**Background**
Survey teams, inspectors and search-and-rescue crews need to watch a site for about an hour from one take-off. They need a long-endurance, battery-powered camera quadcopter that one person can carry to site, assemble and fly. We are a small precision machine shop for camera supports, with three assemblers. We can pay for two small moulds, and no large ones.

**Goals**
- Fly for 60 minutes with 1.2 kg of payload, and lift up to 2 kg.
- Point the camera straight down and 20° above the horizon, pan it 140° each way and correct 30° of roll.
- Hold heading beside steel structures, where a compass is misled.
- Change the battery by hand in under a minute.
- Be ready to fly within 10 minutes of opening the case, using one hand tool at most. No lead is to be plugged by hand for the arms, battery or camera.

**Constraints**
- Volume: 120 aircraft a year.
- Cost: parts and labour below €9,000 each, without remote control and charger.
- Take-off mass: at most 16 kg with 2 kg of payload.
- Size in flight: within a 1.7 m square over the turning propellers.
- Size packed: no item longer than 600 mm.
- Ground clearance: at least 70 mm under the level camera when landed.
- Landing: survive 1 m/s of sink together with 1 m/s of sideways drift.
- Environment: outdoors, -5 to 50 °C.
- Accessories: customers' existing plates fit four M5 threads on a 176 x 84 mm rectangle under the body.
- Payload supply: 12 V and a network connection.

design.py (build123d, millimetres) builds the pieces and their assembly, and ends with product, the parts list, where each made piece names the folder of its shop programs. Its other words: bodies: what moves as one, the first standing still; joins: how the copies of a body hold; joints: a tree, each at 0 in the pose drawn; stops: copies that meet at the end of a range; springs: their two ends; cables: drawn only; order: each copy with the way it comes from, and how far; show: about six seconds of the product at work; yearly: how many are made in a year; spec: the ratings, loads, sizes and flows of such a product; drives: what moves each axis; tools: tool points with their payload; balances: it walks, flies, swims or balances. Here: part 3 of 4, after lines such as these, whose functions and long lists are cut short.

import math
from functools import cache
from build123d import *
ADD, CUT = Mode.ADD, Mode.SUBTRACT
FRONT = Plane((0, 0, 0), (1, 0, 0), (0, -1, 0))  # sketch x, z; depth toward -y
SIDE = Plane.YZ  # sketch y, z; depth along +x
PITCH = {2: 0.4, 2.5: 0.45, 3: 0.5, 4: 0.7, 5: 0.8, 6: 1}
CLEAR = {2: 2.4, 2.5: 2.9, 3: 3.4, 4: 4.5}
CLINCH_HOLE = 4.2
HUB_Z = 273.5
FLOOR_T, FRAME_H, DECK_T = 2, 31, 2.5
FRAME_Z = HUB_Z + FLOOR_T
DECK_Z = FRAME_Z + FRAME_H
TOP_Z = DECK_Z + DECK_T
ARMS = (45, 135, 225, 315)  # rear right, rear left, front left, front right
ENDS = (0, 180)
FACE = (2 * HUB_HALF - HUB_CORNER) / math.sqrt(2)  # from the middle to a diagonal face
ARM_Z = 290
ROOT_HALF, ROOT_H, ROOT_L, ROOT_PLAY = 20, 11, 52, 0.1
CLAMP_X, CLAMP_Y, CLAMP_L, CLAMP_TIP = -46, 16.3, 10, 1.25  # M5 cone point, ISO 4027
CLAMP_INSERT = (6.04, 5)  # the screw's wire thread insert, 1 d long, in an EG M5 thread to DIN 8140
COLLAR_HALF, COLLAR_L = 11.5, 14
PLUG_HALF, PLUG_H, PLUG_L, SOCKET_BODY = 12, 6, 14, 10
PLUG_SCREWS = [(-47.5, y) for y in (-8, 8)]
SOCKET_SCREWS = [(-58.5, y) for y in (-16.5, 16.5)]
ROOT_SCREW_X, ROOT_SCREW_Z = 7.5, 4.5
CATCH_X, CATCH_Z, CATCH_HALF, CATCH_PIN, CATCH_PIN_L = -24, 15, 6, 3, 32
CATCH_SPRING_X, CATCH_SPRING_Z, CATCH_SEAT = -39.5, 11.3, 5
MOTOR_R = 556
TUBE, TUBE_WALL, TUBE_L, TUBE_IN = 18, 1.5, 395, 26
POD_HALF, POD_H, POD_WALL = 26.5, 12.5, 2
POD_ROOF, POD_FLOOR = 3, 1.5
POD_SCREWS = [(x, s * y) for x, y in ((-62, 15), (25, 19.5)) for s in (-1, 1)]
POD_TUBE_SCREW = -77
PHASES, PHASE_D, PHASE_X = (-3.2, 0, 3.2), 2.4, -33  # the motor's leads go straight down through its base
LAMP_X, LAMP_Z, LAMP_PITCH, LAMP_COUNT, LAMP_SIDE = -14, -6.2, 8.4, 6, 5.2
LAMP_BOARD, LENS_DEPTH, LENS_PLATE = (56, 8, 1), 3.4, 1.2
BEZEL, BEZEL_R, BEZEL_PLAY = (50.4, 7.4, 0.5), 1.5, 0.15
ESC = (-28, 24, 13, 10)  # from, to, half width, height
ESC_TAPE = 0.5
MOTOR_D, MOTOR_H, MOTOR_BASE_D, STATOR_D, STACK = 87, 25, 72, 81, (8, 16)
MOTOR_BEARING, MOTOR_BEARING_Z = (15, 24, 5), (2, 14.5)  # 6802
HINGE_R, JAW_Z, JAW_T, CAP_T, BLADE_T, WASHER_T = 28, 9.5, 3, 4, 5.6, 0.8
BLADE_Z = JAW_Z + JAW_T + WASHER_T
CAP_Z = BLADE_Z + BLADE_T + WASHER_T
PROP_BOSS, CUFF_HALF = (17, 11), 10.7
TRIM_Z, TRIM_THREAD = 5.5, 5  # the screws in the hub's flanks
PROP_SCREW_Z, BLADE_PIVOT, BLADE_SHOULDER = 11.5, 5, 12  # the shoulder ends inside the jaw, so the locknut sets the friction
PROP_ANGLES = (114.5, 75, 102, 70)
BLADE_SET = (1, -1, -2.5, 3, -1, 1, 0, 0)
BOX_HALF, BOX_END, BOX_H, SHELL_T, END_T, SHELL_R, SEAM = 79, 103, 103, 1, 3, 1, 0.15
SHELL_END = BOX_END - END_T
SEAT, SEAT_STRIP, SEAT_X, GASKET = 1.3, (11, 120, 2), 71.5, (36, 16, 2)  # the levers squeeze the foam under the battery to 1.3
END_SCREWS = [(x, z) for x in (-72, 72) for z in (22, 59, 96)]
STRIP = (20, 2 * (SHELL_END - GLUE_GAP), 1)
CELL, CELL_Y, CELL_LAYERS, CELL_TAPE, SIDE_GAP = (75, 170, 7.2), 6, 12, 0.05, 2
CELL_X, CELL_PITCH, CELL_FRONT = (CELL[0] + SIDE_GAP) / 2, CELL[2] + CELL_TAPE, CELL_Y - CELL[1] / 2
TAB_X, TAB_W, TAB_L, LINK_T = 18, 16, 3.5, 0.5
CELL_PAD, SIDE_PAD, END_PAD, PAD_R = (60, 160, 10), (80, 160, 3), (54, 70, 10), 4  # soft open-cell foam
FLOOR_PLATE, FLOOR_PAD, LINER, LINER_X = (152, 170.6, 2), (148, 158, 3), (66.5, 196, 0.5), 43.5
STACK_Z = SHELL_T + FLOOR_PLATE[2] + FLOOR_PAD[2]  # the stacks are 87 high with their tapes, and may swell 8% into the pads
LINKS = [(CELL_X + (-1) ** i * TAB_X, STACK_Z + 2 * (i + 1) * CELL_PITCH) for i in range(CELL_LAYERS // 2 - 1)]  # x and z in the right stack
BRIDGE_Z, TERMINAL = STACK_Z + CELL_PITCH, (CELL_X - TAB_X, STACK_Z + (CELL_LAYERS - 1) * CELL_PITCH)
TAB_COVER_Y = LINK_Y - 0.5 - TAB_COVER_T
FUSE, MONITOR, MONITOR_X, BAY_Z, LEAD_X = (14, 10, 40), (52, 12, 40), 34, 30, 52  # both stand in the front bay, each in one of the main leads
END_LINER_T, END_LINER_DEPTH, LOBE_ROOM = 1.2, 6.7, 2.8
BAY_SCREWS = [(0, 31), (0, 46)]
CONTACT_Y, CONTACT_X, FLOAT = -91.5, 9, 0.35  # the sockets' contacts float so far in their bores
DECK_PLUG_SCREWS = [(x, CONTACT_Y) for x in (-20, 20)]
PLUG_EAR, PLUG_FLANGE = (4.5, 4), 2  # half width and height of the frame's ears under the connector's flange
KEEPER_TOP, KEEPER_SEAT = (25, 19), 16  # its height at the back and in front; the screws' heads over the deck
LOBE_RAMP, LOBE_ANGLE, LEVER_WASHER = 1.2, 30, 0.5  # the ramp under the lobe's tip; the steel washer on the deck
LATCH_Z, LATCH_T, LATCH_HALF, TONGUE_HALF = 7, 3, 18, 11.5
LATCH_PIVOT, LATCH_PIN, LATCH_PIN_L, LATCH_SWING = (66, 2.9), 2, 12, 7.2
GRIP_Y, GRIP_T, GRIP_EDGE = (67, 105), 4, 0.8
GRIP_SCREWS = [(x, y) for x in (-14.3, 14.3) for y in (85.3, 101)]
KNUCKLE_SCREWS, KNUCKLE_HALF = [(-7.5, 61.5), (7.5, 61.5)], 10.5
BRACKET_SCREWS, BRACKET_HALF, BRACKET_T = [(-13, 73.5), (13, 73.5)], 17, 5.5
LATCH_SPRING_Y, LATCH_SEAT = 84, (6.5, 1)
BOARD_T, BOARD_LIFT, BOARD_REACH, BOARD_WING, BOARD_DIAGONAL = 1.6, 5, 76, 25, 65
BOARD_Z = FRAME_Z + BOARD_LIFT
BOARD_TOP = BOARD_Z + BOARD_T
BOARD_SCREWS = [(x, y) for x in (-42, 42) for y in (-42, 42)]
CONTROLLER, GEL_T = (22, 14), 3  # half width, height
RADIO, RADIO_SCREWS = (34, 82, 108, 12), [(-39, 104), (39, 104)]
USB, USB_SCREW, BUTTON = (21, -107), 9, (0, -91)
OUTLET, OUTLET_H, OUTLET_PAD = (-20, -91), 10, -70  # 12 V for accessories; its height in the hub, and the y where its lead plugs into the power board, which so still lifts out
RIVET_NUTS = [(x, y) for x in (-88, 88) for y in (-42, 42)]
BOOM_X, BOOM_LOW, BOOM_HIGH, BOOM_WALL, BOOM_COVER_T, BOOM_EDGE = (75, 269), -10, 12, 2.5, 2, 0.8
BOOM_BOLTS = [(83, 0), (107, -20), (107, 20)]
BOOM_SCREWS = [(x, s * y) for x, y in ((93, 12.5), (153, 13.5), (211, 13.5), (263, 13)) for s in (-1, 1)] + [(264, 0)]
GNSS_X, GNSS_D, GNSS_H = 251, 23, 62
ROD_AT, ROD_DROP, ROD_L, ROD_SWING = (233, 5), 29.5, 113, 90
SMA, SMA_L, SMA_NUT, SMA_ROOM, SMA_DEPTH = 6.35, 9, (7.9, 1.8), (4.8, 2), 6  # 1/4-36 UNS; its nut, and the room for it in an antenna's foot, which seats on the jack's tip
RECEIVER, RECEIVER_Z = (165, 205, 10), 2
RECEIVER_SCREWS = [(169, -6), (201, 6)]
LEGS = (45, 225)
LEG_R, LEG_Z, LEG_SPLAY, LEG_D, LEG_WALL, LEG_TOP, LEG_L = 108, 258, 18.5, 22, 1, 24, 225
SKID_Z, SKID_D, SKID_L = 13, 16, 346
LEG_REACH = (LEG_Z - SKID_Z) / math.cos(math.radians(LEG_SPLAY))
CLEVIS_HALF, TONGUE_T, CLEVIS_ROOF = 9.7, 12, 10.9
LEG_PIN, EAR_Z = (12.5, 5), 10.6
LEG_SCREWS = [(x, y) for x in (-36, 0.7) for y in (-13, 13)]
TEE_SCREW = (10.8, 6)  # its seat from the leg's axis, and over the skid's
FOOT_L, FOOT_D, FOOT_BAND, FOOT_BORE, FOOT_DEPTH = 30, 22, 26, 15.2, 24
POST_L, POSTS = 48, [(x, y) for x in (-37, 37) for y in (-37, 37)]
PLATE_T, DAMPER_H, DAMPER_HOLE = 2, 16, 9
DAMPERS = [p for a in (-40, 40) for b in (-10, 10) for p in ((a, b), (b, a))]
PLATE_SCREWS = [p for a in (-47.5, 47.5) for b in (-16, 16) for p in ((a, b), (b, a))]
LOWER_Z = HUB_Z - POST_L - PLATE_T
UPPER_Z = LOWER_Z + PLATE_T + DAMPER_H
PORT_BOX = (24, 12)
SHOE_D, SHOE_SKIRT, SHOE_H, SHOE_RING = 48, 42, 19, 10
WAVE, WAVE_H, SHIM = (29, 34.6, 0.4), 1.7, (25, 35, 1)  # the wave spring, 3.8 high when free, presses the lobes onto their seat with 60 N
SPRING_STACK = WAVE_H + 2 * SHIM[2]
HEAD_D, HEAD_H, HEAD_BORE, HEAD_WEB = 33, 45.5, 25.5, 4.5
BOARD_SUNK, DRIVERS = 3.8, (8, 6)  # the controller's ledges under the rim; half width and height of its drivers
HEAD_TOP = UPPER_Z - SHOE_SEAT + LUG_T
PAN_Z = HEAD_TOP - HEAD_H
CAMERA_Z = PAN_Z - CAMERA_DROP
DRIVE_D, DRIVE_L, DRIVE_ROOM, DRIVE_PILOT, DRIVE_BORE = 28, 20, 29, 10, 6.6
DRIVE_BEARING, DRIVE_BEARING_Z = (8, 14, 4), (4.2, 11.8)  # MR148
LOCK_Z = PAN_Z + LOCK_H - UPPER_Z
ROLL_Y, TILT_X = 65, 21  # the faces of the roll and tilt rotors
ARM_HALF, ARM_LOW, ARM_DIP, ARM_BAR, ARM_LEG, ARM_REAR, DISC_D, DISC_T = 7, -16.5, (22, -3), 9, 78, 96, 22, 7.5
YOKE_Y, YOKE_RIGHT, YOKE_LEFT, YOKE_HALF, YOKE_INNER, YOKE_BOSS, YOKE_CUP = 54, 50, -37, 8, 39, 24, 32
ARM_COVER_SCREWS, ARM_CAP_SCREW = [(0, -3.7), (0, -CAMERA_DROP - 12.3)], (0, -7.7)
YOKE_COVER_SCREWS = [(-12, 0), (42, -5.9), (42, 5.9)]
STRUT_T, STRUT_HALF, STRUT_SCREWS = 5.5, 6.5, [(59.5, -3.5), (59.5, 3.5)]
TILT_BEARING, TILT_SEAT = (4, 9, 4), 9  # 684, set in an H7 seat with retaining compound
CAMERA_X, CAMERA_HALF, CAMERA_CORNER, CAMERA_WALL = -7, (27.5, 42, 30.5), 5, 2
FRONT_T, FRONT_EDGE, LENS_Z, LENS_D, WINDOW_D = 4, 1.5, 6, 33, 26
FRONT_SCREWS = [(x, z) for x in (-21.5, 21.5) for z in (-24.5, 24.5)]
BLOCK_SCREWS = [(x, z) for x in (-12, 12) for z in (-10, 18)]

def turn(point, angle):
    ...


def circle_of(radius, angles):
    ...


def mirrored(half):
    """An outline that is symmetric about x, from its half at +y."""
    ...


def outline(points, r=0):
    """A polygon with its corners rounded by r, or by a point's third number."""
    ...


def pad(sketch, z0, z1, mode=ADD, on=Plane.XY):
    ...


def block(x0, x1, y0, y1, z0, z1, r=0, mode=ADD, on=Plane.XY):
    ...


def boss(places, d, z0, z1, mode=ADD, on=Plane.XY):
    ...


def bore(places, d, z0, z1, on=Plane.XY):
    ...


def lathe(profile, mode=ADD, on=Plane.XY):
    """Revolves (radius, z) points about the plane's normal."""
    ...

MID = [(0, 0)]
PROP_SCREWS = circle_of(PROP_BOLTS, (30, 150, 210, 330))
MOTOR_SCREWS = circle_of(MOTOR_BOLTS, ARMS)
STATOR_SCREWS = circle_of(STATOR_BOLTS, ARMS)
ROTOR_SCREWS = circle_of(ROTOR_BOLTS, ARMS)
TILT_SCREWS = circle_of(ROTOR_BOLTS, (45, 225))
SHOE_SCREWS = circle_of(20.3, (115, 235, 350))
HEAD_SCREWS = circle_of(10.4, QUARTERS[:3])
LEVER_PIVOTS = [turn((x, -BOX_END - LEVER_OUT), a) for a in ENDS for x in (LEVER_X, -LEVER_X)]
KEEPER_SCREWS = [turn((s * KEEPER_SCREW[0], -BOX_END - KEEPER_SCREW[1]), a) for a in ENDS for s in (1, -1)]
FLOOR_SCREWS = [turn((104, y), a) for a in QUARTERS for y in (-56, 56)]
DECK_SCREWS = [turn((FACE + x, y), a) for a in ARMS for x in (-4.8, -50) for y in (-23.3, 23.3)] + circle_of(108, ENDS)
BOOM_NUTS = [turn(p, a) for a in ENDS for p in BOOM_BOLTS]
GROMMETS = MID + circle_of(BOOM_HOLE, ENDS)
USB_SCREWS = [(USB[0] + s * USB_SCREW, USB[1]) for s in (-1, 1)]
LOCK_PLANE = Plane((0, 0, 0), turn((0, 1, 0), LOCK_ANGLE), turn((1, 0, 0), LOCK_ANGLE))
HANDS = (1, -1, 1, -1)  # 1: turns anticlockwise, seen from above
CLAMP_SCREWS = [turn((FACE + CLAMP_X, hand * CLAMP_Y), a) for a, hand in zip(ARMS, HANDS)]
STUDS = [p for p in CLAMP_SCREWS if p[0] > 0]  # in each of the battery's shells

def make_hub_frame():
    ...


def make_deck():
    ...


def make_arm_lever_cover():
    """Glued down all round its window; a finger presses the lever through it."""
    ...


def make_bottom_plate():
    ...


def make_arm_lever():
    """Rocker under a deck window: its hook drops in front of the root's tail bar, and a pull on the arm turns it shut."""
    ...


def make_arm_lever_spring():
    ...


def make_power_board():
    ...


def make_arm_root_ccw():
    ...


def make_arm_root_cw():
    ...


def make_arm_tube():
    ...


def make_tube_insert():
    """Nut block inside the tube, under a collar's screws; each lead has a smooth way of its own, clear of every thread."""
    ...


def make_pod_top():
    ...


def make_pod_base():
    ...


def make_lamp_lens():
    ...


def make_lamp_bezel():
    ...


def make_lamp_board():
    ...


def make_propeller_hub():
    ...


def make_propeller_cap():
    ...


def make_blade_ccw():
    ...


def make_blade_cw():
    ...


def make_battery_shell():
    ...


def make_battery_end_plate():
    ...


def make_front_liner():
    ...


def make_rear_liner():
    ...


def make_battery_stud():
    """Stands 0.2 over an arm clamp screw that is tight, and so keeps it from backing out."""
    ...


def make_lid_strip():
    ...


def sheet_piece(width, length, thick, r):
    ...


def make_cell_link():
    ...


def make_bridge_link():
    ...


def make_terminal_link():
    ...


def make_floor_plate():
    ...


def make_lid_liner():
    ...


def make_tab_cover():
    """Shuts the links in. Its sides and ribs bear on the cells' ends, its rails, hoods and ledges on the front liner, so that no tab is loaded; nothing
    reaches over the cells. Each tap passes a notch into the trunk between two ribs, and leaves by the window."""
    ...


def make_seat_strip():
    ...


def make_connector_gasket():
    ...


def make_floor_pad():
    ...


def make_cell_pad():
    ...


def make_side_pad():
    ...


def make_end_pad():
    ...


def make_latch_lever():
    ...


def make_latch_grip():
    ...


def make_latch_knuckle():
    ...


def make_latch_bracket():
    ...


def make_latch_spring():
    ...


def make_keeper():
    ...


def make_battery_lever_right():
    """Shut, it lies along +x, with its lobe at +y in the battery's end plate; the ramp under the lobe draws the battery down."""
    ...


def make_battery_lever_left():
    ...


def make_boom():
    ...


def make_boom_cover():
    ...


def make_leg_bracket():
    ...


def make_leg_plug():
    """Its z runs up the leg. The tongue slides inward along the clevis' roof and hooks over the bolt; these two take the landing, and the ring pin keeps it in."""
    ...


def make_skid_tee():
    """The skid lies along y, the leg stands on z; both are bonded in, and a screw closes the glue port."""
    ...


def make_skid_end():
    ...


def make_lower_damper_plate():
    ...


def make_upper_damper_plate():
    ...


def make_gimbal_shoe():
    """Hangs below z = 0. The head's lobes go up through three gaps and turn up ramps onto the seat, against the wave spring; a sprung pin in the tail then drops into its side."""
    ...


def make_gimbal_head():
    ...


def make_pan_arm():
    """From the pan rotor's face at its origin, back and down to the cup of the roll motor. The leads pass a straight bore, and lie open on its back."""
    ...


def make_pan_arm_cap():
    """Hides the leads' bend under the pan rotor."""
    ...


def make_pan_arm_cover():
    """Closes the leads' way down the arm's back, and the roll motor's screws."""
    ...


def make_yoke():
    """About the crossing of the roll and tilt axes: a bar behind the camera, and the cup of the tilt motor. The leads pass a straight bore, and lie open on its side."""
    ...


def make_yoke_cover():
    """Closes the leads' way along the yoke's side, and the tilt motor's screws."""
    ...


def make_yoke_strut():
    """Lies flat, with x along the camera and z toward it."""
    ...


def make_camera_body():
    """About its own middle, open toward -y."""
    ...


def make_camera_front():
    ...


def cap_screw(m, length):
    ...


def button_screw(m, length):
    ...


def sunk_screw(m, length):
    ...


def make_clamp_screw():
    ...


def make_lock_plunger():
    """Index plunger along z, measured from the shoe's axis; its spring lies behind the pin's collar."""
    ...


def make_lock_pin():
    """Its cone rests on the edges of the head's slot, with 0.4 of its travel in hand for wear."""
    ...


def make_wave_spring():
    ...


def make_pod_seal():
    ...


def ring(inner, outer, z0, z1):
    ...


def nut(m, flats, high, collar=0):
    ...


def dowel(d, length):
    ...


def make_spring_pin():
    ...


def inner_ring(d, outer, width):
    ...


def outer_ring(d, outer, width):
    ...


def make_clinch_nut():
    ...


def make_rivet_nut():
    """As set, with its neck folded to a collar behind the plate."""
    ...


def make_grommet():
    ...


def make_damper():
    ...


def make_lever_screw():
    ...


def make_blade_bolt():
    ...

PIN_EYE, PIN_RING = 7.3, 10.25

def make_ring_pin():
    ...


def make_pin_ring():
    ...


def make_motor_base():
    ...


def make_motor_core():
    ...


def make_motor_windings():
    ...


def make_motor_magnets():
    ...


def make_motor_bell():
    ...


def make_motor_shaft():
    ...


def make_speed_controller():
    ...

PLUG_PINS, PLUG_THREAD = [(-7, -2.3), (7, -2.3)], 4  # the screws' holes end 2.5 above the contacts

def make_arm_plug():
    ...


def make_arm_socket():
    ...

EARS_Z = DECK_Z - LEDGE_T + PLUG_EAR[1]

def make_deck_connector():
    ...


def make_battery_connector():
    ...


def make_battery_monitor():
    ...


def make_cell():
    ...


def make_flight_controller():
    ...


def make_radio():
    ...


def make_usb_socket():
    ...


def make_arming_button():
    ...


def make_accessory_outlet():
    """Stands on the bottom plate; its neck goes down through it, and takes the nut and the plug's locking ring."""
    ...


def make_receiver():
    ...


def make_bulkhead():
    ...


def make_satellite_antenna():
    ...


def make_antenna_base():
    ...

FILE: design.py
def make_antenna_blade():
    with BuildPart() as blade:
        lathe([(0, -17), (2, -17), (4.4, -6), (4.4, 15), (0, 15)], on=Plane((0, -10, 0), (0, 1, 0), (-1, 0, 0)))
        pad(outline(mirrored([(-14, 3.5), (-22, 7.5), (-ROD_L, 7.5, 7)])), 7.5, 12.5, on=FRONT)
        boss(MID, 8, 5.5, 10, on=FRONT)
        bore(MID, 4.05, 5, 13.2, FRONT)
    return blade.part


def make_payload_port():
    half, high = PORT_BOX
    with BuildPart() as port:
        block(-half, half, -half, half, 0, high, 6)
        block(-6, 6, -half, 10 - half, 3.5, 8, mode=CUT)  # network socket
        boss(MID, 16, HEAD_TOP - BOARD_SUNK + BOARD_T - UPPER_Z - PLATE_T, 0)  # spring contacts
        bore(SHOE_SCREWS, CLEAR[2.5], 0, high)
    return port.part


def make_gimbal_controller():
    half, high = DRIVERS
    with BuildPart() as board:  # contact pads above, drivers below
        boss(MID, HEAD_BORE - 0.3, 0, BOARD_T)
        block(-half, half, -half, half, -high, 0, 2)
        bore(HEAD_SCREWS, 2.2, 0, BOARD_T)
    return board.part

def make_drive_base():
    """A gimbal motor stands on its rotor's face at z = 0; the base, with the encoder, is at the top."""
    d, outer, width = DRIVE_BEARING
    with BuildPart() as base:
        lathe([(outer / 2, DRIVE_BEARING_Z[0]), (8, DRIVE_BEARING_Z[0]), (8, DRIVE_L - 4.5), (DRIVE_D / 2, DRIVE_L - 4.5), (DRIVE_D / 2, DRIVE_L), (DRIVE_PILOT / 2, DRIVE_L), (DRIVE_PILOT / 2, DRIVE_L + 1), (DRIVE_BORE / 2, DRIVE_L + 1), (DRIVE_BORE / 2, DRIVE_L - 1), (6, DRIVE_L - 1),
               (6, DRIVE_BEARING_Z[1] + width), (outer / 2, DRIVE_BEARING_Z[1] + width)])
        bore(STATOR_SCREWS, 2.5, DRIVE_L - 4.5, DRIVE_L)
    return base.part


def make_drive_windings():
    with BuildPart() as windings:
        coil = [(8.6, -1.7), (11.3, -2.4), (11.3, 2.4), (8.6, 1.7)]
        pad(outline([turn(p, 30 * i) for i in range(12) for p in coil]), 4.8, 14.8)
        bore(MID, 16, 0, DRIVE_L)
    return windings.part


def make_drive_rotor():
    r, top = DRIVE_BEARING[0] / 2, DRIVE_BEARING_Z[1] + DRIVE_BEARING[2]
    with BuildPart() as rotor:  # bell, magnets and hollow shaft with the encoder's ring
        lathe([(DRIVE_BORE / 2, -1), (DRIVE_PILOT / 2, -1), (DRIVE_PILOT / 2, 0), (DRIVE_D / 2, 0), (DRIVE_D / 2, 15), (11.8, 15), (11.8, 3.8), (4.9, 3.8), (4.9, DRIVE_BEARING_Z[0]), (r, DRIVE_BEARING_Z[0]), (r, top), (4.9, top), (4.9, top + 2), (DRIVE_BORE / 2, top + 2)])
        bore(ROTOR_SCREWS, 2.5, 0, 3.8)
    return rotor.part


def make_camera_block():
    back = CAMERA_HALF[1] - CAMERA_WALL - 1
    with BuildPart() as camera:
        block(-17.5, 17.5, -15, 25, -back, 22, 2, on=FRONT)
        boss([(0, LENS_Z)], 30, 22, 36, on=FRONT)
        bore([(0, LENS_Z)], 24, 34.5, 36, FRONT)
        bore(BLOCK_SCREWS, 2.5, -back, 6.5 - back, FRONT)
    return camera.part


def make_inertial_board():
    with BuildPart() as board:
        block(-9, 9, -9, 9, 0, 1.2, 1)
        block(-2, 2, -2, 2, 0, 2.2)
        block(-4, 4, 5, 9, 0, 4)
    return board.part


# ---------------------------------------------------------------- places

FLIP = Rot(180, 0, 0)
SOCKETS = [Rot(0, 0, a) * Pos(FACE, 0, ARM_Z) for a in ARMS]
PODS = [Rot(0, 0, a) * Pos(MOTOR_R, 0, ARM_Z) for a in ARMS]
STATORS = [p * Pos(0, 0, POD_H) for p in PODS]
ROTORS = [s * Rot(0, 0, b - a) for s, a, b in zip(STATORS, ARMS, PROP_ANGLES)]
PROPS = [r * Pos(0, 0, MOTOR_H) for r in ROTORS]
BLADES = [PROPS[i // 2] * Rot(0, 0, ENDS[i % 2]) * Pos(HINGE_R, 0, 0) * Rot(0, 0, fold) for i, fold in enumerate(BLADE_SET)]
LENSES = [p * Pos(LAMP_X, 0, LAMP_Z) * Rot(0, 0, e) * Pos(0, POD_WALL - POD_HALF, 0) * Rot(90, 0, 0) for p in PODS for e in ENDS]
LAMP_BOARDS = [p * Pos(0, 0, -LENS_DEPTH - LAMP_BOARD[2]) for p in LENSES]
DECK_TOP = Pos(0, 0, TOP_Z)
BOX = DECK_TOP * Pos(0, 0, SEAT)
HALVES = [BOX * Rot(0, 0, e) for e in ENDS]
WALLS = [h * Pos(0, -BOX_END, 0) * Rot(90, 0, 0) for h in HALVES]
TABS = BOX * Pos(0, CELL_FRONT - TAB_L, 0) * Rot(90, 0, 0)
LEVERS = [DECK_TOP * Pos(*p, LEVER_WASHER) * Rot(0, 0, ENDS[i // 2]) for i, p in enumerate(LEVER_PIVOTS)]
BOOMS = [Rot(0, 0, e) * Pos(0, 0, HUB_Z) for e in ENDS]
COVERS = [b * Pos(0, 0, BOOM_LOW - BOOM_COVER_T) for b in BOOMS]
SWIVELS = [c * Pos(*ROD_AT, BOOM_COVER_T - SMA_L + SMA_DEPTH - ROD_DROP) for c in COVERS]
CLEVISES = [Rot(0, 0, a) * Pos(LEG_R, 0, LEG_Z) for a in LEGS]
LEG_TOPS = [c * Rot(0, -LEG_SPLAY, 0) for c in CLEVISES]
TEES = [p * Pos(0, 0, -LEG_REACH) for p in LEG_TOPS]
RING_PINS = [c * Pos(LEG_PIN[0], -CLEVIS_HALF, LEG_PIN[1]) * Rot(90, 0, 0) for c in CLEVISES]
SHOE = Pos(0, 0, UPPER_Z)
LOCK = SHOE * LOCK_PLANE.location * Pos(0, LOCK_Z, 0)
YOKE = Pos(0, 0, CAMERA_Z)
DRIVES = [Pos(0, 0, PAN_Z), YOKE * Pos(0, ROLL_Y, 0) * Rot(-90, 0, 0), YOKE * Pos(TILT_X, 0, 0) * Rot(0, 90, 0)]
STRUT = YOKE * Pos(YOKE_LEFT - STRUT_T, 0, 0) * SIDE.location
CAMERA = YOKE * Pos(CAMERA_X, 0, 0)
CAMERA_FRONT = CAMERA * Pos(0, FRONT_T - CAMERA_HALF[1], 0) * Rot(90, 0, 0)
IMU = CAMERA * Pos(0, 15, CAMERA_WALL - CAMERA_HALF[2])


def at(places, shape):
    return [place * shape for place in places]


def spots(frames, points, z, turned_by=Location()):
    """A place at each point of each frame, at height z there."""
    return [frame * Pos(x, y, z) * turned_by for frame in frames for x, y in points]


def world(place, *point):
    return list((place * Pos(*point)).position)


def heading(place, *way):
    return [b - a for a, b in zip(world(place, 0, 0, 0), world(place, *way))]


HUB = [Location()]

if __name__ == "__main__":
    lens = make_lamp_lens()
    lamp_board = make_lamp_board()
    assembly = Compound(children=[
        Pos(0, 0, FRAME_Z) * make_hub_frame(),  # Hub frame-1
        Pos(0, 0, DECK_Z) * make_deck(),  # Deck-1
        Pos(0, 0, HUB_Z) * make_bottom_plate(),  # Bottom plate-1
        *at(spots(HUB, DECK_SCREWS, TOP_Z), sunk_screw(3, 8)),  # Deck screw
        *at(spots(HUB, FLOOR_SCREWS, HUB_Z, FLIP), button_screw(3, 8)),  # Bottom screw, thread lock
        *at(spots(HUB, BOOM_NUTS, FRAME_Z), make_clinch_nut()),  # Boom nut
        *at(spots(HUB, RIVET_NUTS, HUB_Z), make_rivet_nut()),  # Accessory nut
        *at(spots(HUB, GROMMETS, HUB_Z), make_grommet()),  # Grommet
        *at(spots(HUB, BOARD_SCREWS, HUB_Z), ring(3, CLINCH_HOLE, 0, FLOOR_T + BOARD_LIFT)),  # Board standoff
        Pos(0, 0, BOARD_Z) * make_power_board(),  # Power board-1
        *at(spots(HUB, BOARD_SCREWS, BOARD_TOP), button_screw(3, 6)),  # Board screw
        *at(spots(HUB, circle_of(20, ARMS), BOARD_TOP), ring(0, 12, 0, GEL_T)),  # Gel pad
        Pos(0, 0, BOARD_TOP + GEL_T) * make_flight_controller(),  # Flight controller-1
        Pos(0, 0, FRAME_Z) * make_radio(),  # Radio-1
        Pos(*USB, FRAME_Z) * make_usb_socket(),  # USB socket-1
        *at(spots(HUB, RADIO_SCREWS + USB_SCREWS, HUB_Z, FLIP), button_screw(2.5, 6)),  # Fitting screw
        Pos(*BUTTON, HUB_Z) * make_arming_button(),  # Arming button-1
        Pos(*BUTTON, FRAME_Z) * nut(7, 10, 2),  # Button nut-1
        Pos(*OUTLET, FRAME_Z) * make_accessory_outlet(),  # Accessory outlet-1
        Pos(*OUTLET, HUB_Z) * FLIP * nut(8, 11, 2),  # Outlet nut-1
        DECK_TOP * make_deck_connector(),  # Deck connector-1
        *at(spots(HUB, DECK_PLUG_SCREWS, EARS_Z + PLUG_FLANGE), button_screw(3, 6)),  # Connector screw
        DECK_TOP * Pos(0, CONTACT_Y, 0) * make_connector_gasket(),  # Connector gasket-1
        *at(SOCKETS, make_arm_socket()),  # Arm socket
        *at(spots(SOCKETS, SOCKET_SCREWS, 3 - PLUG_H), cap_screw(2.5, 8)),  # Socket screw
        *at(spots(SOCKETS, [(CATCH_X, 0)], CATCH_Z), make_arm_lever()),  # Arm lever
        *at(spots(SOCKETS, [(CATCH_X, CATCH_PIN_L / 2)], CATCH_Z, Rot(90, 0, 0)), dowel(CATCH_PIN, CATCH_PIN_L)),  # Arm lever pin
        *at(spots(SOCKETS, [(CATCH_SPRING_X, 0)], CATCH_SPRING_Z), make_arm_lever_spring()),  # Arm lever spring
        *at(spots(SOCKETS, MID, TOP_Z - ARM_Z), make_arm_lever_cover()),  # Arm lever cover
        *at(spots(HUB, CLAMP_SCREWS, DECK_Z - PITCH[5] / 2), ring(5, CLAMP_INSERT[0], -CLAMP_INSERT[1], 0)),  # Clamp thread insert
        *at(spots(HUB, CLAMP_SCREWS, TOP_Z), make_clamp_screw()),  # Arm clamp screw

        *at(SOCKETS[0::2], make_arm_root_ccw()),  # Arm root CCW
        *at(SOCKETS[1::2], make_arm_root_cw()),  # Arm root CW
        *at(SOCKETS, make_arm_plug()),  # Arm plug
        *at(spots(SOCKETS, PLUG_SCREWS, ROOT_H), sunk_screw(2.5, 8)),  # Plug screw
        *at(spots(SOCKETS, [(-TUBE_IN, 0)], 0), make_arm_tube()),  # Arm tube
        *at([p for s, pod in zip(SOCKETS, PODS) for p in (s * Pos(ROOT_SCREW_X, 0, 0), pod * Pos(POD_TUBE_SCREW, 0, 0))], make_tube_insert()),  # Tube insert
        *at([p for s, pod in zip(SOCKETS, PODS) for p in (*spots([s * Rot(a, 0, 0) for a in (90, -90)], [(ROOT_SCREW_X, z) for z in (-ROOT_SCREW_Z, ROOT_SCREW_Z)], COLLAR_HALF), s * Pos(ROOT_SCREW_X, 0, ROOT_H), pod * Pos(POD_TUBE_SCREW, 0, COLLAR_HALF))], button_screw(2.5, 8)),  # Tube screw
        *at(PODS, make_pod_top()),  # Pod top
        *at(PODS, make_pod_base()),  # Pod base
        *at(spots(PODS, [(PHASE_X, 0)], 0), make_pod_seal()),  # Pod seal
        *at(spots(PODS, POD_SCREWS, -POD_H, FLIP), sunk_screw(3, 20)),  # Pod screw
        *at(LENSES[2:6], lens),  # Green lens
        *at(LENSES[:2] + LENSES[6:], lens),  # Red lens
        *at(spots(LENSES, MID, POD_WALL - BEZEL[2]), make_lamp_bezel()),  # Lamp bezel
        *at(LAMP_BOARDS[2:6], lamp_board),  # Green lamp board
        *at(LAMP_BOARDS[:2] + LAMP_BOARDS[6:], lamp_board),  # Red lamp board
        *at(spots(PODS, [((ESC[0] + ESC[1]) / 2, 0)], POD_FLOOR - POD_H), sheet_piece(ESC[1] - ESC[0] - 2, 2 * ESC[2] - 2, ESC_TAPE, 1)),  # Thermal pad
        *at(spots(PODS, MID, POD_FLOOR - POD_H + ESC_TAPE), make_speed_controller()),  # Speed controller
        *at(STATORS, make_motor_base()),  # Motor base
        *at(STATORS, make_motor_core()),  # Motor stator core
        *at(STATORS, make_motor_windings()),  # Motor windings
        *at([s * Pos(0, 0, z) for s in STATORS for z in MOTOR_BEARING_Z], outer_ring(*MOTOR_BEARING)),  # Motor bearing outer ring
        *at([s * Pos(0, 0, z) for s in STATORS for z in MOTOR_BEARING_Z], inner_ring(*MOTOR_BEARING)),  # Motor bearing inner ring
        *at(ROTORS, make_motor_shaft()),  # Motor shaft
        *at(ROTORS, make_motor_magnets()),  # Motor magnets
        *at(ROTORS, make_motor_bell()),  # Motor bell
        *at(spots(PODS, MOTOR_SCREWS, POD_H - POD_ROOF, FLIP), cap_screw(4, 8)),  # Motor screw, thread lock
        *at(PROPS, make_propeller_hub()),  # Propeller hub
        *at(spots(PROPS, MID, CAP_Z), make_propeller_cap()),  # Propeller cap
        *at(spots(PROPS, PROP_SCREWS, PROP_SCREW_Z), cap_screw(3, 16)),  # Propeller screw, thread lock
        *at(spots([p * Rot(0, 0, e) * FRONT.location for p in PROPS for e in ENDS], [(0, TRIM_Z)], PROP_BOSS[1]), button_screw(3, 4)),  # Balance screw, thread lock
        *at(spots(BLADES[0:2] + BLADES[4:6], MID, BLADE_Z), make_blade_ccw()),  # Blade CCW
        *at(spots(BLADES[2:4] + BLADES[6:8], MID, BLADE_Z), make_blade_cw()),  # Blade CW
        *at([b * Pos(0, 0, z - WASHER_T) for b in BLADES for z in (BLADE_Z, CAP_Z)], ring(5.3, 16, 0, WASHER_T)),  # Blade washer
        *at(spots(BLADES, MID, CAP_Z + CAP_T - 1 - BLADE_SHOULDER), make_blade_bolt()),  # Blade bolt
        *at(spots(BLADES, MID, JAW_Z, FLIP), ring(4.3, 9, 0, 0.8)),  # Nut washer
        *at(spots(BLADES, MID, JAW_Z - 0.8, FLIP), nut(4, 7, 3.2, 1.8)),  # Blade locknut

        *at(HALVES, make_battery_shell()),  # Battery shell
        *at([h * Pos(x, s * (SHELL_END - SHELL_T), z) * Rot(s * 90, 0, 0) for h in HALVES for s in (-1, 1) for x, z in END_SCREWS if x > 0], make_clinch_nut()),  # Shell nut
        *at(spots(HALVES, STUDS, 0, FLIP), make_battery_stud()),  # Battery stud
        *at(WALLS, make_battery_end_plate()),  # Battery end plate
        WALLS[0] * make_front_liner(),  # Front liner-1
        WALLS[1] * make_rear_liner(),  # Rear liner-1
        *at(spots(WALLS[1:], BAY_SCREWS, -END_T), ring(3, 4, -4, 0)),  # Liner insert
        *at(spots(WALLS, END_SCREWS + BAY_SCREWS, 0), sunk_screw(3, 8)),  # End plate screw
        BOX * Pos(0, 0, BOX_H - SHELL_T - STRIP[2]) * make_lid_strip(),  # Lid strip-1
        *at([BOX * Pos(s * CELL_X, CELL_Y, STACK_Z + i * CELL_PITCH) for s in (1, -1) for i in range(CELL_LAYERS)], make_cell()),  # Cell
        *at(spots(HALVES, [(LINER_X, 0)], BOX_H - SHELL_T - LINER[2]), make_lid_liner()),  # Lid liner
        *at(spots(HALVES, [(SEAT_X, 0)], -SEAT_STRIP[2]), make_seat_strip()),  # Seat strip
        BOX * Pos(0, 0, SHELL_T) * make_floor_plate(),  # Floor plate-1
        BOX * Pos(0, CELL_Y, STACK_Z - FLOOR_PAD[2]) * make_floor_pad(),  # Floor pad-1
        *at([BOX * Pos(s * (CELL_X + 3), CELL_Y, BOX_H - SHELL_T - 0.1 - CELL_PAD[2]) for s in (1, -1)], make_cell_pad()),  # Cell pad
        *at([BOX * Pos(s * (CELL[0] + SIDE_GAP) - SIDE_PAD[2] / 2, CELL_Y, STACK_Z + CELL_LAYERS * CELL_PITCH / 2) * Rot(0, 90, 0) for s in (1, -1, 0)], make_side_pad()),  # Side pad
        *at(spots(WALLS[1:], [(-35, 55), (35, 55)], -END_T - END_LINER_T, FLIP), make_end_pad()),  # End pad
        *at([TABS * Pos(s * x, z, 0) for s in (1, -1) for x, z in LINKS], make_cell_link()),  # Cell link
        TABS * Pos(0, BRIDGE_Z, 0) * make_bridge_link(),  # Bridge link-1
        *at([TABS * Pos(s * TERMINAL[0], TERMINAL[1], 0) for s in (1, -1)], make_terminal_link()),  # Terminal link
        BOX * make_tab_cover(),  # Tab cover-1
        BOX * Pos(LEAD_X, TAB_COVER_Y - FUSE[1] / 2, BAY_Z) * sheet_piece(*FUSE, 3),  # Battery fuse-1
        BOX * make_battery_connector(),  # Battery connector-1
        BOX * Pos(-MONITOR_X, TAB_COVER_Y - MONITOR[1] / 2, BAY_Z) * make_battery_monitor(),  # Battery monitor-1
        *at(WALLS, make_latch_bracket()),  # Latch bracket
        *at(spots(WALLS, BRACKET_SCREWS, BRACKET_T), sunk_screw(2.5, 8)),  # Latch bracket screw
        *at([w * Pos(s * BRACKET_HALF, *LATCH_PIVOT) * Rot(0, -s * 90, 0) for w in WALLS for s in (-1, 1)], make_spring_pin()),  # Latch pin
        *at(WALLS, make_latch_knuckle()),  # Latch knuckle
        *at(WALLS, make_latch_lever()),  # Latch lever
        *at(spots(WALLS, KNUCKLE_SCREWS, LATCH_Z + LATCH_T), sunk_screw(2.5, 8)),  # Knuckle screw
        *at(spots(WALLS, MID, LATCH_Z + LATCH_T), make_latch_grip()),  # Latch grip
        *at(spots(WALLS, GRIP_SCREWS, LATCH_Z + LATCH_T + GRIP_T - 2), cap_screw(2, 5)),  # Grip screw
        *at(spots(WALLS, [(0, LATCH_SPRING_Y)], -LATCH_SEAT[1]), make_latch_spring()),  # Latch spring
        *at(WALLS, make_keeper()),  # Keeper
        *at(spots(HUB, KEEPER_SCREWS, TOP_Z + KEEPER_SEAT), cap_screw(3, 25)),  # Keeper screw
        *at(LEVERS[0::2], make_battery_lever_right()),  # Battery lever right
        *at(LEVERS[1::2], make_battery_lever_left()),  # Battery lever left
        *at(spots(HUB, LEVER_PIVOTS, TOP_Z), ring(3.2, 7, 0, LEVER_WASHER)),  # Lever washer
        *at(LEVERS, ring(4.3, 9, 0, 0.5)),  # Wave washer
        *at(LEVERS, make_lever_screw()),  # Lever screw

        *at(BOOMS, make_boom()),  # Boom
        *at(COVERS, make_boom_cover()),  # Boom cover
        *at(spots(BOOMS, BOOM_SCREWS, BOOM_LOW, FLIP), ring(2.5, 3.5, -4, 0)),  # Cover insert
        *at(spots(COVERS, BOOM_SCREWS, 0, FLIP), button_screw(2.5, 6)),  # Cover screw
        *at(spots(COVERS, BOOM_BOLTS, 0, FLIP), button_screw(3, 16)),  # Boom screw
        *at(spots(BOOMS, MID, RECEIVER_Z), make_receiver()),  # Satellite receiver
        *at(spots(BOOMS, RECEIVER_SCREWS, RECEIVER_Z + BOARD_T, FLIP), ring(2.5, 3.5, -4, 0)),  # Receiver insert
        *at(spots(BOOMS, RECEIVER_SCREWS, RECEIVER_Z, FLIP), button_screw(2.5, 6)),  # Receiver screw
        *at([p for b in BOOMS for p in (b * Pos(GNSS_X, 0, BOOM_HIGH - BOOM_WALL), b * Pos(*ROD_AT, BOOM_LOW) * FLIP)], make_bulkhead()),  # Antenna jack
        *at([p for b, c in zip(BOOMS, COVERS) for p in (b * Pos(GNSS_X, 0, BOOM_HIGH), c * Pos(*ROD_AT, 0) * FLIP)], nut(SMA, *SMA_NUT)),  # Jack nut
        *at(spots(BOOMS, [(GNSS_X, 0)], BOOM_HIGH - BOOM_WALL + SMA_L - SMA_DEPTH), make_satellite_antenna()),  # Satellite antenna
        *at(SWIVELS, make_antenna_base()),  # Rod antenna base
        *at(SWIVELS, make_antenna_blade()),  # Rod antenna

        *at(CLEVISES, make_leg_bracket()),  # Leg bracket
        *at(spots(CLEVISES, LEG_SCREWS, EAR_Z, FLIP), button_screw(3, 10)),  # Leg bracket screw
        *at(spots(CLEVISES, [(0, CLEVIS_HALF)], 0, Rot(-90, 0, 0)), button_screw(4, 25)),  # Leg bolt
        *at(spots(CLEVISES, [(0, -CLEVIS_HALF)], 0, Rot(90, 0, 0)), nut(4, 7, 3.2, 1.8)),  # Leg locknut
        *at(RING_PINS, make_ring_pin()),  # Leg pin
        *at(spots(RING_PINS, [(0, -PIN_RING)], PIN_EYE), make_pin_ring()),  # Leg pin ring
        *at(LEG_TOPS, make_leg_plug()),  # Leg plug
        *at(spots(LEG_TOPS, MID, -LEG_TOP), ring(LEG_D - 2 * LEG_WALL, LEG_D, -LEG_L, 0)),  # Leg tube
        *at(TEES, make_skid_tee()),  # Skid tee
        *at(spots(TEES, [(TEE_SCREW[0], 0)], TEE_SCREW[1], Rot(0, 90, 0)), button_screw(2.5, 4)),  # Tee screw
        *at([t * Rot(90, 0, 0) for t in TEES], ring(SKID_D - 2 * LEG_WALL, SKID_D, -SKID_L / 2, SKID_L / 2)),  # Skid tube
        *at([t * Rot(a, 0, 0) * Pos(0, 0, SKID_L / 2 - FOOT_DEPTH) for t in TEES for a in (90, -90)], make_skid_end()),  # Skid end

        *at(spots(HUB, POSTS, HUB_Z - POST_L), ring(3, 6, 0, POST_L)),  # Mount post
        *at(spots(HUB, POSTS, FRAME_Z) + spots(HUB, POSTS, LOWER_Z, FLIP), button_screw(3, 8)),  # Post screw
        Pos(0, 0, LOWER_Z) * make_lower_damper_plate(),  # Lower damper plate-1
        *at(spots(HUB, DAMPERS, LOWER_Z + PLATE_T), make_damper()),  # Damper
        SHOE * make_upper_damper_plate(),  # Upper damper plate-1
        *at(spots([SHOE], PLATE_SCREWS, 0, FLIP), cap_screw(2, 5)),  # Plate screw
        *at(spots([SHOE], PLATE_SCREWS, PLATE_T), nut(2, 4, 1.6)),  # Plate nut
        SHOE * Pos(0, 0, PLATE_T) * make_payload_port(),  # Payload port-1
        SHOE * make_gimbal_shoe(),  # Gimbal shoe-1
        *at([SHOE * Pos(0, 0, -z) for z in (SPRING_STACK, SHIM[2])], ring(*SHIM[:2], 0, SHIM[2])),  # Shoe shim
        SHOE * Pos(0, 0, -SHIM[2] - WAVE_H) * make_wave_spring(),  # Shoe spring-1
        *at(spots([SHOE], SHOE_SCREWS, PLATE_T + PORT_BOX[1]), cap_screw(2.5, 20)),  # Shoe screw
        LOCK * make_lock_plunger(),  # Lock plunger-1
        LOCK * make_lock_pin(),  # Lock pin-1
        DRIVES[0] * make_gimbal_head(),  # Gimbal head-1
        Pos(0, 0, HEAD_TOP - BOARD_SUNK) * make_gimbal_controller(),  # Gimbal controller-1
        *at(spots(HUB, HEAD_SCREWS, HEAD_TOP - BOARD_SUNK + BOARD_T), cap_screw(2, 6)),  # Controller screw
        *at(DRIVES, make_drive_base()),  # Gimbal motor base
        *at(DRIVES, make_drive_windings()),  # Gimbal motor windings
        *at([d * Pos(0, 0, z) for d in DRIVES for z in DRIVE_BEARING_Z], outer_ring(*DRIVE_BEARING)),  # Gimbal bearing outer ring
        *at([d * Pos(0, 0, z) for d in DRIVES for z in DRIVE_BEARING_Z], inner_ring(*DRIVE_BEARING)),  # Gimbal bearing inner ring
        *at(DRIVES, make_drive_rotor()),  # Gimbal motor rotor
        *at(spots(DRIVES, STATOR_SCREWS, DRIVE_L + HEAD_WEB), cap_screw(2.5, 8)),  # Gimbal stator screw
        *at(spots(DRIVES[:2], ROTOR_SCREWS, -HEAD_WEB, FLIP) + spots([YOKE * Pos(TILT_X, 0, 0) * SIDE.location], TILT_SCREWS, -HEAD_WEB, FLIP), cap_screw(2.5, 8)),  # Gimbal rotor screw
        DRIVES[0] * make_pan_arm(),  # Pan arm-1
        DRIVES[0] * make_pan_arm_cap(),  # Pan arm cap-1
        DRIVES[0] * Pos(*ARM_CAP_SCREW, ARM_LOW + 2.2) * FLIP * cap_screw(2, 12),  # Pan arm cap screw-1
        DRIVES[0] * make_pan_arm_cover(),  # Pan arm cover-1
        *at(spots([DRIVES[0] * FRONT.location], ARM_COVER_SCREWS, 2.2 - ARM_REAR, FLIP), cap_screw(2, 8)),  # Pan arm cover screw
        YOKE * make_yoke(),  # Yoke-1
        YOKE * make_yoke_cover(),  # Yoke cover-1
        *at(spots([YOKE * SIDE.location], YOKE_COVER_SCREWS, YOKE_RIGHT - 2.2), cap_screw(2, 6)),  # Yoke cover screw
        STRUT * make_yoke_strut(),  # Yoke strut-1
        *at(spots([STRUT], STRUT_SCREWS, 2.2, FLIP), cap_screw(2, 8)),  # Strut screw

        STRUT * Pos(0, 0, STRUT_T - TILT_BEARING[2]) * outer_ring(*TILT_BEARING),  # Tilt bearing outer ring-1
        STRUT * Pos(0, 0, STRUT_T - TILT_BEARING[2]) * inner_ring(*TILT_BEARING),  # Tilt bearing inner ring-1
        STRUT * Pos(0, 0, STRUT_T - TILT_BEARING[2]) * dowel(TILT_BEARING[0], 12),  # Tilt pin-1
        CAMERA * make_camera_body(),  # Camera body-1
        CAMERA * make_camera_block(),  # Camera block-1
        *at(spots([CAMERA * FRONT.location], BLOCK_SCREWS, -CAMERA_HALF[1], FLIP), button_screw(2.5, 8)),  # Camera screw
        IMU * make_inertial_board(),  # Inertial sensor board-1
        CAMERA_FRONT * make_camera_front(),  # Camera front-1
        *at(spots([CAMERA_FRONT], FRONT_SCREWS, 0), ring(2, 3, -4, 0)),  # Front insert
        *at(spots([CAMERA_FRONT], FRONT_SCREWS, FRONT_T - 2), cap_screw(2, 6)),  # Front screw
        CAMERA_FRONT * Pos(0, LENS_Z, 0) * ring(WINDOW_D, 30, -2.4, 0),  # Camera heat pad-1
        CAMERA_FRONT * Pos(0, LENS_Z, 1.5) * ring(0, LENS_D - 0.2, 0, 1.5),  # Camera window-1
    ])


# ---------------------------------------------------------------- the product

TAN, BLACK, NYLON = "#c2a079 anodised", "black anodised", "#232326 plastic"
UP, DOWN = [0, 0, 1], [0, 0, -1]
AL, SHEET, STRONG = "aluminium 6061-T6", "aluminium 5052-H32", "aluminium 7075-T6"
ROTOR_MOTOR = "brushless outrunner motor 8108, 100 KV, 36 slots, 42 magnets, 50 V 28 A, two 6802 bearings"
GIMBAL_MOTOR = "brushless gimbal motor 2310, 12 V 1.5 A, hollow shaft 6.6, two MR148 bearings, absolute magnetic encoder"
ROD_ANTENNA = "swivel blade antenna 2.4 GHz, SMA, friction hinge with stops"
PLUNGER = "spring index plunger M6 with pull knob, tapered pin 3, travel 3.4, 4 to 10 N, stainless"
RING_PIN = "ring-pull quick-release pin with spring ball, 5 mm, 20 mm grip, stainless"


def made(name, material, finish, folder=None):
    return {name: {"folder": folder or name.lower().replace(" ", "_"), "material": material, "finish": finish}}


def unit(name, sold_as, material, finish, grams, threads=(), **more):
    return {name: {"bought": sold_as, "material": material, "finish": finish, "grams": grams, **({"threads": list(threads)} if threads else {}), **more}}


def standard(sold_as, *names, finish="stainless steel"):
    return {name: {"bought": sold_as, "finish": finish} for name in names}


def threads(places, m, z0, z1, on=Plane.XY, male=False, pitch=None):
    return [{"male": male, "d": m, "pitch": pitch or PITCH[m], "from": world(on.location, x, y, z0), "to": world(on.location, x, y, z1)} for x, y in places]


def of(name, k, each=1):
    """The copies of a piece that belong to limb k (from 0), where each limb has that many."""
    return [f"{name}-{k * each + i + 1}" for i in range(each)]


def every(name, count):
    return of(name, 0, count)


def one(name, k=0):
    return f"{name}-{k + 1}"


def root(k):
    return one("Arm root CCW" if HANDS[k] > 0 else "Arm root CW", k // 2)


def blade(k, i):
    return one("Blade CCW" if HANDS[k] > 0 else "Blade CW", k // 2 * 2 + i)


def lamps(k, part):
    return of(("Red ", "Green ", "Green ", "Red ")[k] + part, k // 2, 2)


def battery_lever(k):
    return one(("Battery lever right", "Battery lever left")[k % 2], k // 2)


def stator(k):
    return [one("Motor base", k), one("Motor stator core", k), one("Motor windings", k), *of("Motor bearing outer ring", k, 2)]


def rotor(k):
    return [one("Motor bell", k), one("Motor magnets", k), one("Motor shaft", k), *of("Motor bearing inner ring", k, 2)]


def drive_stator(k):
    return [one("Gimbal motor base", k), one("Gimbal motor windings", k), *of("Gimbal bearing outer ring", k, 2)]


def drive_rotor(k):
    return [one("Gimbal motor rotor", k), *of("Gimbal bearing inner ring", k, 2)]


# Every screw in a metal thread is set with medium thread lock, except those under locknuts and the arm clamp screws (3 N m), which run in locking inserts. Screws that touch a plastic (thread lock cracks it) have a nylon patch.
PIECES = {
    **made("Hub frame", AL, TAN), **made("Deck", SHEET, TAN), **made("Bottom plate", SHEET, TAN),
    **made("Arm lever", AL, BLACK), **made("Arm lever spring", "stainless steel 304", "stainless steel"), **made("Arm lever cover", "silicone", "black rubber"), **made("Power board", "FR4", "green"),
    **made("Arm root CCW", STRONG, TAN), **made("Arm root CW", STRONG, BLACK), **made("Arm tube", AL, TAN), **made("Tube insert", AL, BLACK),
    **made("Pod top", AL, TAN), **made("Pod base", AL, TAN),
    **made("Green lens", "PC", "#3fd08a plastic", "lamp_lens"), **made("Red lens", "PC", "#f07a6e plastic", "lamp_lens"),
    **made("Green lamp board", "FR4", "white"), **made("Red lamp board", "FR4", "white"), **made("Lamp bezel", "PC", "#161618 plastic"),
    **made("Propeller hub", STRONG, BLACK), **made("Propeller cap", STRONG, BLACK),
    **made("Battery shell", SHEET, TAN), **made("Battery end plate", SHEET, TAN), **made("Lid strip", SHEET, TAN),
    **made("Floor plate", SHEET, TAN), **made("Lid liner", "PC V0", "#161618 plastic"), **made("Tab cover", "PA12", NYLON),
    **made("Front liner", "PA12", NYLON), **made("Rear liner", "PA12", NYLON), **made("Battery stud", AL, TAN),
    **made("Cell link", "copper", "tin"), **made("Bridge link", "copper", "tin"), **made("Terminal link", "copper", "tin"),
    **made("Cell pad", "foam", "#2a2724 foam"), **made("Side pad", "foam", "#2a2724 foam"), **made("End pad", "foam", "#2a2724 foam"),
    **made("Floor pad", "foam", "#2a2724 foam"), **made("Seat strip", "foam", "#2a2724 foam"), **made("Connector gasket", "foam", "#2a2724 foam"),
    **made("Latch lever", AL, TAN), **made("Latch grip", AL, TAN), **made("Latch knuckle", AL, TAN), **made("Latch bracket", AL, TAN),
    **made("Latch spring", "stainless steel 304", "stainless steel"), **made("Keeper", "PA12", NYLON),
    **made("Battery lever right", AL, TAN), **made("Battery lever left", AL, TAN),
    **made("Boom", "PA12", "#303033 plastic"), **made("Boom cover", "PA12", "#303033 plastic"),
    **made("Leg bracket", AL, BLACK), **made("Leg plug", STRONG, BLACK), **made("Skid tee", AL, BLACK), **made("Skid end", "rubber EPDM", "black rubber"),
    **made("Lower damper plate", "phenolic laminate", NYLON), **made("Upper damper plate", "phenolic laminate", NYLON),
    **made("Gimbal shoe", AL, BLACK), **made("Gimbal head", AL, BLACK), **made("Pan arm", AL, BLACK), **made("Yoke", AL, BLACK),
    **made("Pan arm cap", "PA12", NYLON), **made("Pan arm cover", "PA12", NYLON), **made("Yoke cover", "PA12", NYLON),
    **made("Yoke strut", AL, BLACK), **made("Camera body", "PA12", NYLON), **made("Camera front", AL, BLACK),

    **standard("ISO10642 M3x8", "Deck screw", "End plate screw"), **standard("ISO10642 M3x20", "Pod screw"),
    **standard("ISO10642 M2.5x8", "Latch bracket screw", "Knuckle screw", "Plug screw"), **standard("ISO7380 M2.5x4", "Tee screw"), **standard("ISO7089 M3", "Lever washer"),
    **standard("ISO7380 M2.5x8", "Tube screw"), **standard("ISO7380 M2.5x6", "Fitting screw", "Cover screw", "Receiver screw"),
    **standard("ISO7380 M2.5x8", "Camera screw", finish="blackened steel"), **standard("ISO7380 M3x6", "Board screw", "Connector screw"), **standard("ISO7380 M3x8", "Bottom screw, thread lock", "Post screw"),
    **standard("ISO7380 M3x4", "Balance screw, thread lock", finish="blackened steel"), **standard("ISO7380 M3x10", "Leg bracket screw"), **standard("ISO7380 M3x16", "Boom screw"),
    **standard("ISO7089 M4", "Nut washer", finish="blackened steel"), **standard("ISO7380 M4x25", "Leg bolt", finish="blackened steel"),
    **standard("ISO4762 M2x5", "Grip screw", "Plate screw"), **standard("ISO4032 M2", "Plate nut"), **standard("ISO4762 M2x6", "Controller screw", "Front screw", "Yoke cover screw", finish="blackened steel"),
    **standard("ISO4762 M2x8", "Strut screw", "Pan arm cover screw", finish="blackened steel"), **standard("ISO4762 M2x12", "Pan arm cap screw", finish="blackened steel"),
    **standard("ISO4762 M2.5x8", "Socket screw", "Gimbal stator screw", "Gimbal rotor screw", finish="blackened steel"),
    **standard("ISO4762 M2.5x20", "Shoe screw", finish="blackened steel"),
    **standard("ISO4762 M3x16", "Propeller screw, thread lock", finish="blackened steel"), **standard("ISO4762 M3x25", "Keeper screw", finish="blackened steel"), **standard("ISO4762 M4x8", "Motor screw, thread lock"),
    **standard("ISO10511 M4", "Blade locknut", "Leg locknut", finish="blackened steel"),
    **standard("CLINCH M3", "Boom nut", "Shell nut"), **standard("STANDOFF M3x7", "Board standoff"), **standard("DIN137 M4", "Wave washer"),
    **standard("INSERT M2.5x4", "Cover insert", "Receiver insert", finish="brass"), **standard("INSERT M2x4", "Front insert", finish="brass"), **standard("INSERT M3x4", "Liner insert", finish="brass"),
    **standard("ISO2338 4x12", "Tilt pin"),
    **standard("BEARING 684", "Tilt bearing outer ring", "Tilt bearing inner ring"),

    **unit("Lever screw", "shoulder screw 4 x 10, M3, 12.9", "alloy steel 12.9", "nickel", 2.1, threads(MID, 3, -1.5, -7, male=True)),
    **unit("Arm lever pin", "hardened dowel pin 3 m6 x 32, ISO 8734 C1", "hardened stainless steel 420", "stainless steel", 1.8),
    **unit("Arm clamp screw", "cone-point socket set screw M5 x 10, ISO 4027, 45H", "alloy steel 12.9", "nickel", 1, threads(MID, 5, 0, 2 - CLAMP_L, male=True)),
    **unit("Clamp thread insert", "screw-locking wire thread insert M5 x 5, DIN 8140 B, stainless", "stainless steel 304", "stainless steel", 0.3,
           threads(MID, 5, 0, -CLAMP_INSERT[1]) + threads(MID, CLAMP_INSERT[0], 0, -CLAMP_INSERT[1], male=True, pitch=PITCH[5])),
    **unit("Shoe spring", "wave spring washer for bearing 6202, 34.6 x 29 x 0.4, 60 N", "stainless spring steel 301", "stainless steel", 0.9, flexible=True),
    **unit("Shoe shim", "shim ring 25 x 35 x 1, stainless, DIN 988", "stainless steel 304", "stainless steel", 3.7),
    **unit("Lock plunger", PLUNGER, "stainless steel 303", "blackened steel", 4, threads(MID, 6, SHOE_SKIRT / 2, HEAD_D / 2 + 0.5, male=True)), **unit("Lock pin", PLUNGER, "stainless steel 303", "blackened steel", 3.5),
    **unit("Pod seal", "moulded silicone grommet for three 2.4 mm leads, for a 12 mm hole in a 2 mm wall", "silicone", "black rubber", 0.6),
    **unit("Blade bolt", "low-head shoulder screw 5 x 12, M4, 12.9", "alloy steel 12.9", "blackened steel", 3.7, threads(MID, 4, -2, -8, male=True)),
    **unit("Latch pin", "slotted spring pin, stainless, 2 mm by 12 mm", "stainless spring steel 301", "stainless steel", 0.2),
    **unit("Accessory nut", "blind rivet nut M5, reduced head, sheet 0.5-3, stainless", "stainless steel 304", "stainless steel", 1.6, threads(MID, 5, 4, 9.5), set=True),
    **unit("Grommet", "EPDM cable grommet, 8 mm bore, for a 12 mm hole in 2 mm sheet", "rubber EPDM", "black rubber", 0.6),
    **unit("Mount post", "round aluminium standoff M3 x 48, female-female", AL, BLACK, 3.2, threads(MID, 3, 0, 10) + threads(MID, 3, POST_L, POST_L - 10)),
    **unit("Damper", "silicone damper ball 16 mm for 9 mm holes", "silicone", "#3a3a3d rubber", 2.4),
    **unit("Leg pin", RING_PIN, "stainless steel 304", "blackened steel", 5.5), **unit("Leg pin ring", RING_PIN, "stainless steel 304", "blackened steel", 0.9),
    **unit("Leg tube", "carbon fibre tube 22 x 20 x 225", "carbon fibre", "#202022 plastic", 23), **unit("Skid tube", "carbon fibre tube 16 x 14 x 346", "carbon fibre", "#202022 plastic", 26),
    **unit("Blade CCW", "folding propeller blade 28 x 9.2 inch, carbon, anticlockwise", "carbon fibre", "#3c3c40 plastic", 40),
    **unit("Blade CW", "folding propeller blade 28 x 9.2 inch, carbon, clockwise", "carbon fibre", "#3c3c40 plastic", 40),
    **unit("Blade washer", "ptfe washer M5, 5.3 x 16 x 0.8", "ptfe", "black plastic", 0.3),
    **unit("Motor base", ROTOR_MOTOR, STRONG, BLACK, 46, threads(MOTOR_SCREWS, 4, 0, 7)),
    **unit("Motor stator core", ROTOR_MOTOR, "electrical steel M270-35A", "#7f9a4a paint", 78), **unit("Motor windings", ROTOR_MOTOR, "copper", "copper", 56),
    **unit("Motor bell", ROTOR_MOTOR, "aluminium and steel", BLACK, 50, threads(PROP_SCREWS, 3, MOTOR_H, MOTOR_H - 5)),
    **unit("Motor magnets", ROTOR_MOTOR, "neodymium", "nickel", 26), **unit("Motor shaft", ROTOR_MOTOR, "stainless steel 420", "stainless steel", 16),
    **unit("Motor bearing outer ring", ROTOR_MOTOR, "bearing steel 100Cr6", "steel", 4.5), **unit("Motor bearing inner ring", ROTOR_MOTOR, "bearing steel 100Cr6", "steel", 2.5),
    **unit("Speed controller", "brushless speed controller 12S 50 V 60 A, sensorless, with 12 V lamp terminals", "aluminium", "#20335c anodised", 42),
    **unit("Thermal pad", "self-adhesive thermal pad 50 x 24 x 0.5", "acrylic", "light grey plastic", 1.2),
    **unit("Arm plug", "blind-mate plug, 2 power pins 60 V 40 A, 4 signal pins", "PBT-GF30", "#e0b020 plastic", 9, threads(PLUG_SCREWS, 2.5, PLUG_H, PLUG_H - PLUG_THREAD)),
    **unit("Arm socket", "blind-mate socket with floating contacts, 2 power 60 V 40 A, 4 signal", "PBT-GF30", "#e0b020 plastic", 8),
    **unit("Deck connector", "blind-mate anti-spark battery plug 60 V 120 A, 2 data pins", "PBT-GF30", "black plastic", 22),
    **unit("Battery connector", "blind-mate anti-spark battery socket with floating contacts, 60 V 120 A, 2 data contacts", "PBT-GF30", "black plastic", 22, threads(BAY_SCREWS, 3, SHELL_END, SHELL_END - 6.5, FRONT)),
    **unit("Battery monitor", "12S battery management board 60 V, 120 A discharge, 30 A MOSFET charge switch on the same port, balancer, thermistor, 13 fused taps, insulated case", "PC", "#20335c plastic", 55),
    **unit("Battery fuse", "MIDI fuse 58 V 100 A in an insulating sleeve, with 10 AWG leads", "PA6 and copper", "#2a62b8 plastic", 14),
    **unit("Cell", "lithium polymer pouch cell 3.7 V 13.5 Ah, 7.2 x 75 x 170, nickel-plated copper tabs", "aluminium foil and copper", "aluminium", 205),
    **unit("Flight controller", "flight controller 5 V 3 W, two supply inputs, three inertial sensors, barometer", "aluminium", "#d9641e anodised", 48),
    **unit("Gel pad", "self-adhesive damping pad 12 x 3", "foam", "#4a7fc0 foam", 0.2),
    **unit("Radio", "data and video radio 2.4 GHz, 12 V 7 W, two antenna ports, Ethernet", "aluminium", "dark grey anodised", 55, threads(RADIO_SCREWS, 2.5, 0, 5)),
    **unit("USB socket", "USB-C panel socket", "PBT-GF30", "stainless steel", 4, threads(circle_of(USB_SCREW, ENDS), 2.5, 0, 6)),
    **unit("Arming button", "sealed push button 7 mm, 24 V 0.1 A", "brass C360", "brass", 3, threads(MID, 7, 0, 9, male=True, pitch=0.75)),
    **unit("Button nut", "panel nut M7 x 0.75", "brass C360", "nickel", 0.8, threads(MID, 7, 0, 2, pitch=0.75)),
    **unit("Accessory outlet", "sealed coaxial power socket 5.5 x 2.1 for a locking plug, 12 V 5 A, panel neck M8 x 0.75", "brass C360", "nickel", 6, threads(MID, 8, 0, -8, male=True, pitch=0.75)),
    **unit("Outlet nut", "panel nut M8 x 0.75", "brass C360", "nickel", 0.9, threads(MID, 8, 0, 2, pitch=0.75)),
    **unit("Satellite receiver", "RTK satellite receiver module with compass, 5 V 0.7 W", "FR4", "#1d5a35 plastic", 9),
    **unit("Antenna jack", "SMA bulkhead jack, right angle", "brass C360", "gold", 5, threads(MID, SMA, 0, SMA_L, male=True, pitch=0.706)),
    **unit("Jack nut", "thin panel nut 1/4-36, hexagon 7.9, 1.8 thick, brass", "brass C360", "gold", 0.4, threads(MID, SMA, 0, SMA_NUT[1], pitch=0.706)),
    **unit("Satellite antenna", "helical satellite antenna 23 x 62, SMA", "PC", "#1c1c1e plastic", 22, threads(MID, SMA, SMA_ROOM[1], SMA_DEPTH, pitch=0.706)),
    **unit("Rod antenna base", ROD_ANTENNA, "PC", NYLON, 8, threads(MID, SMA, ROD_DROP - SMA_ROOM[1], ROD_DROP - SMA_DEPTH, pitch=0.706)), **unit("Rod antenna", ROD_ANTENNA, "PC", NYLON, 10),
    **unit("Payload port", "payload interface 12 V 6 A with spring contacts and network socket", "PC", NYLON, 32),
    **unit("Gimbal controller", "gimbal controller 12 V with three motor drivers and contact pads", "FR4", "#1d5a35 plastic", 7),
    **unit("Gimbal motor base", GIMBAL_MOTOR, AL, BLACK, 8, threads(STATOR_SCREWS, 2.5, DRIVE_L, DRIVE_L - 4.5)), **unit("Gimbal motor windings", GIMBAL_MOTOR, "copper on silicon steel", "copper", 12),
    **unit("Gimbal motor rotor", GIMBAL_MOTOR, "aluminium and steel", BLACK, 20, threads(ROTOR_SCREWS, 2.5, 0, 3.8)),
    **unit("Gimbal bearing outer ring", GIMBAL_MOTOR, "bearing steel 100Cr6", "steel", 2), **unit("Gimbal bearing inner ring", GIMBAL_MOTOR, "bearing steel 100Cr6", "steel", 1),
    **unit("Camera block", "zoom camera block 1080p, 10x, 12 V 4 W", "steel and glass", "#101014 plastic", 135, threads(BLOCK_SCREWS, 2.5, CAMERA_WALL + 1 - CAMERA_HALF[1], CAMERA_WALL + 7.5 - CAMERA_HALF[1], FRONT)),
    **unit("Inertial sensor board", "inertial sensor module 3.3 V", "FR4", "#1d5a35 plastic", 1.5),
    **unit("Camera heat pad", "thermal gap pad, ring 30 x 26 x 2.4, 3 W/mK, one side adhesive", "silicone", "#3a3a3d rubber", 1.2),
    **unit("Camera window", "coated glass window 32.8 x 1.5", "glass", "clear", 3.2),
}

FOUR, TWO = range(4), range(2)
END_LINERS = ("Front liner-1", "Rear liner-1")
